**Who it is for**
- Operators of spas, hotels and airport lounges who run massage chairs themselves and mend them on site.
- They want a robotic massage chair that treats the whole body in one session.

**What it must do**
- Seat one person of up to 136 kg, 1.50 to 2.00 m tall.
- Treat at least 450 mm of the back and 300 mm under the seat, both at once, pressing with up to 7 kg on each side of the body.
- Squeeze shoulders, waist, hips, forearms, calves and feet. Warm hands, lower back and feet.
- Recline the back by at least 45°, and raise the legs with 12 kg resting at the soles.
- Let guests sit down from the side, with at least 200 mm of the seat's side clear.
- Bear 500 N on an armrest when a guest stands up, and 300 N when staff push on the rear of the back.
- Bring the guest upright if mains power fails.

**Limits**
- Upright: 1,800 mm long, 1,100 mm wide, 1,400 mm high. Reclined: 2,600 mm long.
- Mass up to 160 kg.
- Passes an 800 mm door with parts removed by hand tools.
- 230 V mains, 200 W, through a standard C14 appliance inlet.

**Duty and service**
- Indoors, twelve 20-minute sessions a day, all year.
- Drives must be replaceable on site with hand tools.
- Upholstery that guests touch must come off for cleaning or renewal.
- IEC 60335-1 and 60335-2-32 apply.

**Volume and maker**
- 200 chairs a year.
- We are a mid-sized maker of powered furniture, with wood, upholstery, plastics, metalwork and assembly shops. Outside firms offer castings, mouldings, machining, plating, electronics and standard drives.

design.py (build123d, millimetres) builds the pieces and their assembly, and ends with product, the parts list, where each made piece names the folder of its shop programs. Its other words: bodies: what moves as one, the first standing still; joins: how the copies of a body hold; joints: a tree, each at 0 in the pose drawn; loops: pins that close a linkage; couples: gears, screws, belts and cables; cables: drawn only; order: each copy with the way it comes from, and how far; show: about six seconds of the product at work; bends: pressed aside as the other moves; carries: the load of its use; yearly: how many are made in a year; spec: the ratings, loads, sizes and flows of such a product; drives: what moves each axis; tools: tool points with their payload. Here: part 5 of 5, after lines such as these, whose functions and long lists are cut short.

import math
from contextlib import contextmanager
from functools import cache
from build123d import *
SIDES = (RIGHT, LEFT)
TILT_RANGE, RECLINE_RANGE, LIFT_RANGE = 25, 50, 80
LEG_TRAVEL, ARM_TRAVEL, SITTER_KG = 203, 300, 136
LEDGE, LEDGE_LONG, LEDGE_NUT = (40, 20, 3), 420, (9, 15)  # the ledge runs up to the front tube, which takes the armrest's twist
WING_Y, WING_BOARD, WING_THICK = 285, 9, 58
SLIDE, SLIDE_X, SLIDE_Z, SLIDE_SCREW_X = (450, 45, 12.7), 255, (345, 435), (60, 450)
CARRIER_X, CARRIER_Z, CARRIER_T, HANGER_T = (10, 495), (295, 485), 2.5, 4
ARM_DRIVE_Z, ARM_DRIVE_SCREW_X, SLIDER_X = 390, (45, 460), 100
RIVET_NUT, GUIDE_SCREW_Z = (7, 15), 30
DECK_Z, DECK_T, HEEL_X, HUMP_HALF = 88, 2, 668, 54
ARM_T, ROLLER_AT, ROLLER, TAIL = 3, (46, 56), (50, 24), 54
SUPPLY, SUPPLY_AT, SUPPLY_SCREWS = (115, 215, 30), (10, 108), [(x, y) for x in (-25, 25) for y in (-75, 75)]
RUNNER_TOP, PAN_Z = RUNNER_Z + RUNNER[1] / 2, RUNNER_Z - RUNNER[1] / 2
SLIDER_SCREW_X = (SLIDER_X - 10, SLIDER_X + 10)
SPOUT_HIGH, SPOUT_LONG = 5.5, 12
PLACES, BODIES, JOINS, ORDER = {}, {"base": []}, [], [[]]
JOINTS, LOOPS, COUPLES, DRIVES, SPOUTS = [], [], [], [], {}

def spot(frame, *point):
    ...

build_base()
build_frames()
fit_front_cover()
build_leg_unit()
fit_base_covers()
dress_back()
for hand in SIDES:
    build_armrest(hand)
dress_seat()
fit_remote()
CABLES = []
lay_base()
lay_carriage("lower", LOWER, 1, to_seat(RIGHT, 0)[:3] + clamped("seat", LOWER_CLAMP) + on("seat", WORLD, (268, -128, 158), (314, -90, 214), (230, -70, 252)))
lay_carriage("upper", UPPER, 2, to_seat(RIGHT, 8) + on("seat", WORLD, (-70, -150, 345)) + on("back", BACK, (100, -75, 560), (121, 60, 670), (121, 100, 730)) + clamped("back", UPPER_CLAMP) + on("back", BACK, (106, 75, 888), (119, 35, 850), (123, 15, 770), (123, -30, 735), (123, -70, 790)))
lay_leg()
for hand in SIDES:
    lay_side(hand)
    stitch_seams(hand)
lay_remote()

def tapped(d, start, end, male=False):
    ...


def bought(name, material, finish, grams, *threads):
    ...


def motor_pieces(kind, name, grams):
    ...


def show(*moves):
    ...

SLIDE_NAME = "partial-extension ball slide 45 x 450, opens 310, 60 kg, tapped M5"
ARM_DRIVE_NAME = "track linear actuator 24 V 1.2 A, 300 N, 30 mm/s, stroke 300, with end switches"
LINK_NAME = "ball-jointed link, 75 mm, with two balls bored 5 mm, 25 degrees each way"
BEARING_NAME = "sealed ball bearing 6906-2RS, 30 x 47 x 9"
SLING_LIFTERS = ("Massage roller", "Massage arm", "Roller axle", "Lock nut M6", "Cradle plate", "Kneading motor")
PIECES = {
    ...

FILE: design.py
    **motor_pieces("Depth", "worm gear motor 24 V 0.6 A, 16 rpm, 2.5 N m, with Hall encoder", 900),
    **motor_pieces("Kneading", "brushless worm gear motor 24 V 2.8 A, 40 rpm, 8 N m, with driver and Hall encoder", 980),
    **motor_pieces("Tapping", "worm gear motor 24 V 1.6 A, 450 rpm, 0.5 N m, with Hall encoder", 620),
    **motor_pieces("Roller", "worm gear motor 24 V 1.3 A, 30 rpm, 4 N m", 620),
    "Arm drive case": bought(ARM_DRIVE_NAME, "aluminium and steel", "aluminium", 1050, *(tapped(5, (x, 0, 0), (x, 0, 12)) for x in ARM_DRIVE_SCREW_X)),
    "Arm drive slider": bought(ARM_DRIVE_NAME, "zinc", "zinc", 120, *(tapped(5, (x, 0, -CARRIER_T - SLIDE[2]), (x, 0, 12 - CARRIER_T - SLIDE[2])) for x in SLIDER_SCREW_X)),
    "Slide rail": bought(SLIDE_NAME, "steel", "zinc steel", 520, *(tapped(5, (x - SLIDE_X, 0, 0), (x - SLIDE_X, 0, 3)) for x in SLIDE_SCREW_X)),
    "Slide runner": bought(SLIDE_NAME, "steel", "zinc steel", 480, *(tapped(5, (x - SLIDE_X, 0, SLIDE[2]), (x - SLIDE_X, 0, SLIDE[2] - 4)) for x in SLIDE_SCREW_X)),
    "Ball link": bought(LINK_NAME, "steel", "zinc steel", 22),
    "Link ball": bought(LINK_NAME, "steel", "steel", 4),
    "Kneading bearing inner ring": bought(BEARING_NAME, "steel", "steel", 20),
    "Kneading bearing outer ring": bought(BEARING_NAME, "steel", "steel", 27),
    "Flanged bush": bought("flanged plain bush 12 x 14 x 6, flange 20, fibre-reinforced bearing polymer, 80 MPa", "PA6", "dark grey plastic", 1),
    "Shaft bush": bought("sintered bronze bush 12 x 16 x 12", "sintered bronze", "bronze", 7),
    "Shaft collar": bought("clamp collar 12 x 28 x 11, slit, with its M4 screw", "steel", "blackened steel", 40),
    "Floor wheel": bought("wheel 62 x 14 with its bearing, bore 8, 125 kg", "PA6", "black plastic", 50),
    "Rubber foot": bought("rubber foot 40 x 16 with stud M8 x 42", "rubber", "black rubber", 45, tapped(8, (0, 0, PAN_Z), (0, 0, PAN_Z + 42), True)),
    "Pivot screw": bought("shoulder screw 12 x 6, M10", "steel", "blackened steel", 28, tapped(10, (0, 0, 0), (0, 0, -16), True)),
    "Hinge screw": bought("shoulder screw 12 x 8, M10", "steel", "blackened steel", 30, tapped(10, (0, 0, 0), (0, 0, -16), True)),
    "Hinge shim": bought("shim ring 12 x 18 x 0.5, steel, DIN 988", "steel", "steel", 0.56),
    "Roller axle": bought("shoulder screw 8 x 25, M6", "steel", "blackened steel", 17, tapped(6, (0, 0, 0), (0, 0, -11), True)),
    "Idler axle": bought("shoulder screw 8 x 12, M6", "steel", "blackened steel", 12, tapped(6, (0, 0, 0), (0, 0, -11), True)),
    "Arm roller axle": bought("shoulder screw 8 x 50, M6 x 18", "steel", "blackened steel", 28, tapped(6, (0, 0, 0), (0, 0, -18), True)),
    "Foot wheel": bought("wheel 62 x 11.5, bore 8, 40 kg", "PA6", "black plastic", 38),
    "Hall sensor": bought("Hall switch for either pole, 3 mT, 5 V, in a housing", "PA6", "black plastic", 3),
    "Magnet": bought("block magnet 10 x 10 x 5, N42, poles on its large faces", "neodymium", "chrome", 3.8),
    "Phone charger": bought("inductive phone charger module 24 V 10 W", "ferrite and copper", "black plastic", 28),
    "Arm standoff": bought("hexagon standoff M5 x 70", "steel", "zinc steel", 28, tapped(5, (0, 0, 0), (0, 0, 12)), tapped(5, (0, 0, 70), (0, 0, 58))),
    "Cross pin": bought("spring pin 4 x 20", "spring steel", "blackened steel", 1.3),
    "Long cross pin": bought("spring pin 4 x 30", "spring steel", "blackened steel", 2),
    "Drum pin": bought("grooved pin 3 x 65", "steel", "steel", 3.6),
    "Wheel circlip": bought("external circlip DIN 471 22 x 1.2", "spring steel", "blackened steel", 1.5),
    "Element circlip": bought("external circlip DIN 471 30 x 1.5", "spring steel", "blackened steel", 3.3),
    "Washer M5": bought("large washer M5, 15 x 1.6", "steel", "zinc steel", 2),
    "Arm button": bought("panel push button 16 mm, momentary, 24 V", "stainless steel", "stainless steel", 14, tapped(16, (0, 0, 0), (0, 0, -12), True)),
    "Button nut": bought("panel nut M16 x 1, 19 across, 3 high", "brass", "steel", 2.5, tapped(16, (0, 0, 0), (0, 0, 3))),
    "Washer M6": bought("large washer M6, 18 x 1.6", "steel", "zinc steel", 2.8),
    "Ledge rivet nut": bought("knurled blind rivet nut M6, 9 x 15, flush", "steel", "zinc steel", 4, tapped(6, (0, 0, 0), (0, 0, LEDGE_NUT[1]))),
    "Air spout": bought("elbow spout for 4 mm bore hose, to bond into a 6 mm hole", "ABS", "black plastic", 0.5),
    "Harness clamp": bought("self-adhesive cable clamp for 7 mm", "PA6", "black plastic", 1.5),
    "Remote screen": bought("touch screen 4.3 inch with cover glass, 5 V 1 W", "glass", "#1c2433 plastic", 60),
    "Remote key": bought("silicone key cap, 12 mm", "silicone", "grey rubber", 0.7),
    "Remote lead boot": bought("strain relief boot for a 4.5 mm cable, 7 mm hole", "rubber", "black rubber", 0.8),
    "Hose grommet": bought("push-in grommet 6.4 x 9", "rubber", "black rubber", 0.3),
    "Lead grommet": bought("push-in grommet 10 x 12", "rubber", "black rubber", 0.4),
    "Rivet nut": bought("knurled blind rivet nut M5, 7 x 15, flush, grips 3 to 5.5", "steel", "zinc steel", 2.2, tapped(5, (0, 0, 0), (0, 0, RIVET_NUT[1]))),
    "Drive-in nut": bought("barbed drive-in nut for wood M5, 8 x 9", "brass", "brass", 2, tapped(5, (0, 0, 0), (0, 0, WING_BOARD))),
    "Mains inlet": bought("IEC C14 inlet with switch and 4 A fuse, snap-in, 250 V", "PA6", "black plastic", 32),
    "Power supply": bought("enclosed power supply 100-240 V to 24 V 10 A 240 W, with battery charger, changeover and mains-fail contact", "aluminium", "aluminium", 820, *(tapped(4, (x, y, 0), (x, y, 6)) for x, y in SUPPLY_SCREWS)),
    "Battery": bought("sealed lead battery pack 24 V 2.3 Ah with 10 A fuse", "ABS and lead", "black plastic", 1950),
    "Air pump": bought("diaphragm air pump 24 V 24 W, 20 l/min, 0.4 bar, with relief valve and thermal cut-out", "aluminium and steel", "dark grey plastic", 750),
    "Valve bank": bought("bank of 22 three-way solenoid air valves 24 V 1 W each, with serial driver", "PA6 and steel", "white plastic", 800, *(tapped(4, (0, s * 70, 0), (0, s * 70, 6)) for s in SIDES)),
    "Heater": bought("heating pad 24 V 13 W with 52 C thermostat and thermal fuse", "felt", "grey felt", 18),
    "Speaker": bought("speaker 50 mm, 8 ohm 5 W", "steel", "black paint", 70),
    "Board standoff": {"bought": "STANDOFF M3x8"},
    "Clevis bolt": {"bought": "ISO4762 M10x50"},
    "Earth nut": {"bought": "ISO10511 M4"},
    "Lock nut M10": {"bought": "ISO7040 M10"},
    "Lock nut M5": {"bought": "ISO7040 M5"},
    "Lock nut M6": {"bought": "ISO7040 M6"},
    "Lock nut M8": {"bought": "ISO7040 M8"},
    "Rack screw": {"bought": "TAPPING 2.9x9.5"},
    "Rubber band": {"bought": "ORING 49x3"},
    "Screw M3x6": {"bought": "ISO7380 M3x6"},
    "Screw M4x10": {"bought": "ISO7380 M4x10"},
    "Screw M4x6": {"bought": "ISO7380 M4x6"},
    "Screw M5x12": {"bought": "ISO7380 M5x12"},
    "Screw M5x16": {"bought": "ISO7380 M5x16"},
    "Screw M5x20": {"bought": "ISO4762 M5x20"},
    "Screw M5x25": {"bought": "ISO7380 M5x25"},
    "Screw M5x6": {"bought": "ISO7380 M5x6"},
    "Screw M5x8": {"bought": "ISO7380 M5x8"},
    "Screw M6x16": {"bought": "ISO7380 M6x16"},
    "Screw M6x25": {"bought": "ISO7380 M6x25"},
    "Shaft clip": {"bought": "DIN6799 9"},
    "Short tapping screw": {"bought": "TAPPING 4.2x9.5"},
    "Tapping screw": {"bought": "TAPPING 4.2x13", "finish": "blackened steel"},
    "Wheel bolt": {"bought": "ISO4762 M8x80"},
}

product = {
    "name": "Robotic massage chair",
    "yearly": 200,
    "pieces": PIECES,
    "bodies": BODIES,
    "joins": JOINS,
    "joints": JOINTS,
    "loops": LOOPS,
    "couples": COUPLES,
    "drives": DRIVES,
    "bends": [["Seat sling-1", copy] for body in BODIES if body.startswith("lower") for copy in BODIES[body] if copy.rsplit("-", 1)[0] in SLING_LIFTERS],
    "order": ORDER[0],
    "tools": [
        {"on": "Seat board-1", "at": [200, 0, 540], "payload_kg": SITTER_KG},
        {"on": "Foot deck-1", "at": [800, 0, DECK_Z], "payload_kg": 12},
        *({"on": f"Massage arm-{k + 1}", "at": spot(place, 0, ROLLER_AT[1], 0), "payload_kg": 7} for k, place in enumerate(PLACES["Massage arm"])),
    ],
    "carries": [{"on": ["Seat board-1"], "newtons": round(SITTER_KG * 9.81)}],
    # Mains, 100-240 V 2 A: fused and switched inlet to the supply; the earth wire goes to a stud in the floor pan. All else is on 24 V or less.
    # 24 V 10 A: supply, or the fused battery behind it, through a 10 A fuse and the stop relay on the mother board. The remote's power key drops that relay.
    #   The third core of the supply's lead tells the controller when mains fails: it then ends the massage and brings the chair upright.
    # Mother board, one bridge and one lead each, limited as in CURRENTS: tilt, recline, lift and leg extension, each with its pulse counter's input;
    #   armrest drives, each with its button's input; calf and foot rollers. Switched low: pump 1 A, six heaters 3.3 A. Valve bank 0.9 A, by its serial driver.
    #   The phone charger hangs on the left armrest's plug. No drive has a brake that needs an output. The controller keeps the sum under 200 W.
    # Carriage boards, 24 V 7.5 A and a serial line each: bridges for travel, depth and tapping; speed input of the kneading motor, whose driver is its own.
    # 5 V 1 A, from a regulator on the mother board and on each carriage board: controllers, encoders, Hall sensors, the speakers' amplifier, and the remote over its lead.
    # The controller keeps the carriages apart, lets them cross the split only with the back upright, runs the leg out only when it is raised,
    #   shortens the recline as the seat tilts, and turns a drive back when it reaches its current limit.
    "cables": CABLES,
    "show": show(
        (0.6, {"right armrest": ARM_TRAVEL, "left armrest": ARM_TRAVEL}),
        (0.5, {"right armrest": 0, "left armrest": 0}),
        (1.1, {"tilt": TILT_RANGE, "recline": 30, "leg lift": 75}),
        (0.6, {"leg extension": LEG_TRAVEL, "upper depth": 5, "lower depth": 12}),
        (0.3, {"upper depth": 0, "lower depth": 0}),
        (2, {"upper travel": -250, "lower travel": 18, "upper kneading": 720, "lower kneading": 720, "upper tapping": 1440, "lower tapping": 1440, "calf rollers": 360, "foot rollers 2": 360}),
        (0.5, {"leg extension": 0, "upper travel": 0, "lower travel": 0}),
        (0.8, {"tilt": 0, "recline": 0, "leg lift": 0}),
    ),
    "spec": {
        "grams": 141000,
        "size": [1651, 965, 1219],
        "volts": 230,
        "watts": 200,
        "hot": {f"Heater-{k + 1}": 52 for k in range(len(PLACES["Heater"]))},
        # From the end of a hose into each kind of cell that has a spout; the valves are inside their bank
        "flows": [{"of": "air", "bar": 0.4, "in": spot(first, SPOUT_LONG - 1, 0, SPOUT_HIGH), "out": spot(first, 0, 0, -3), "bore": 2.5} for first, *_ in SPOUTS.values()],
    },
}
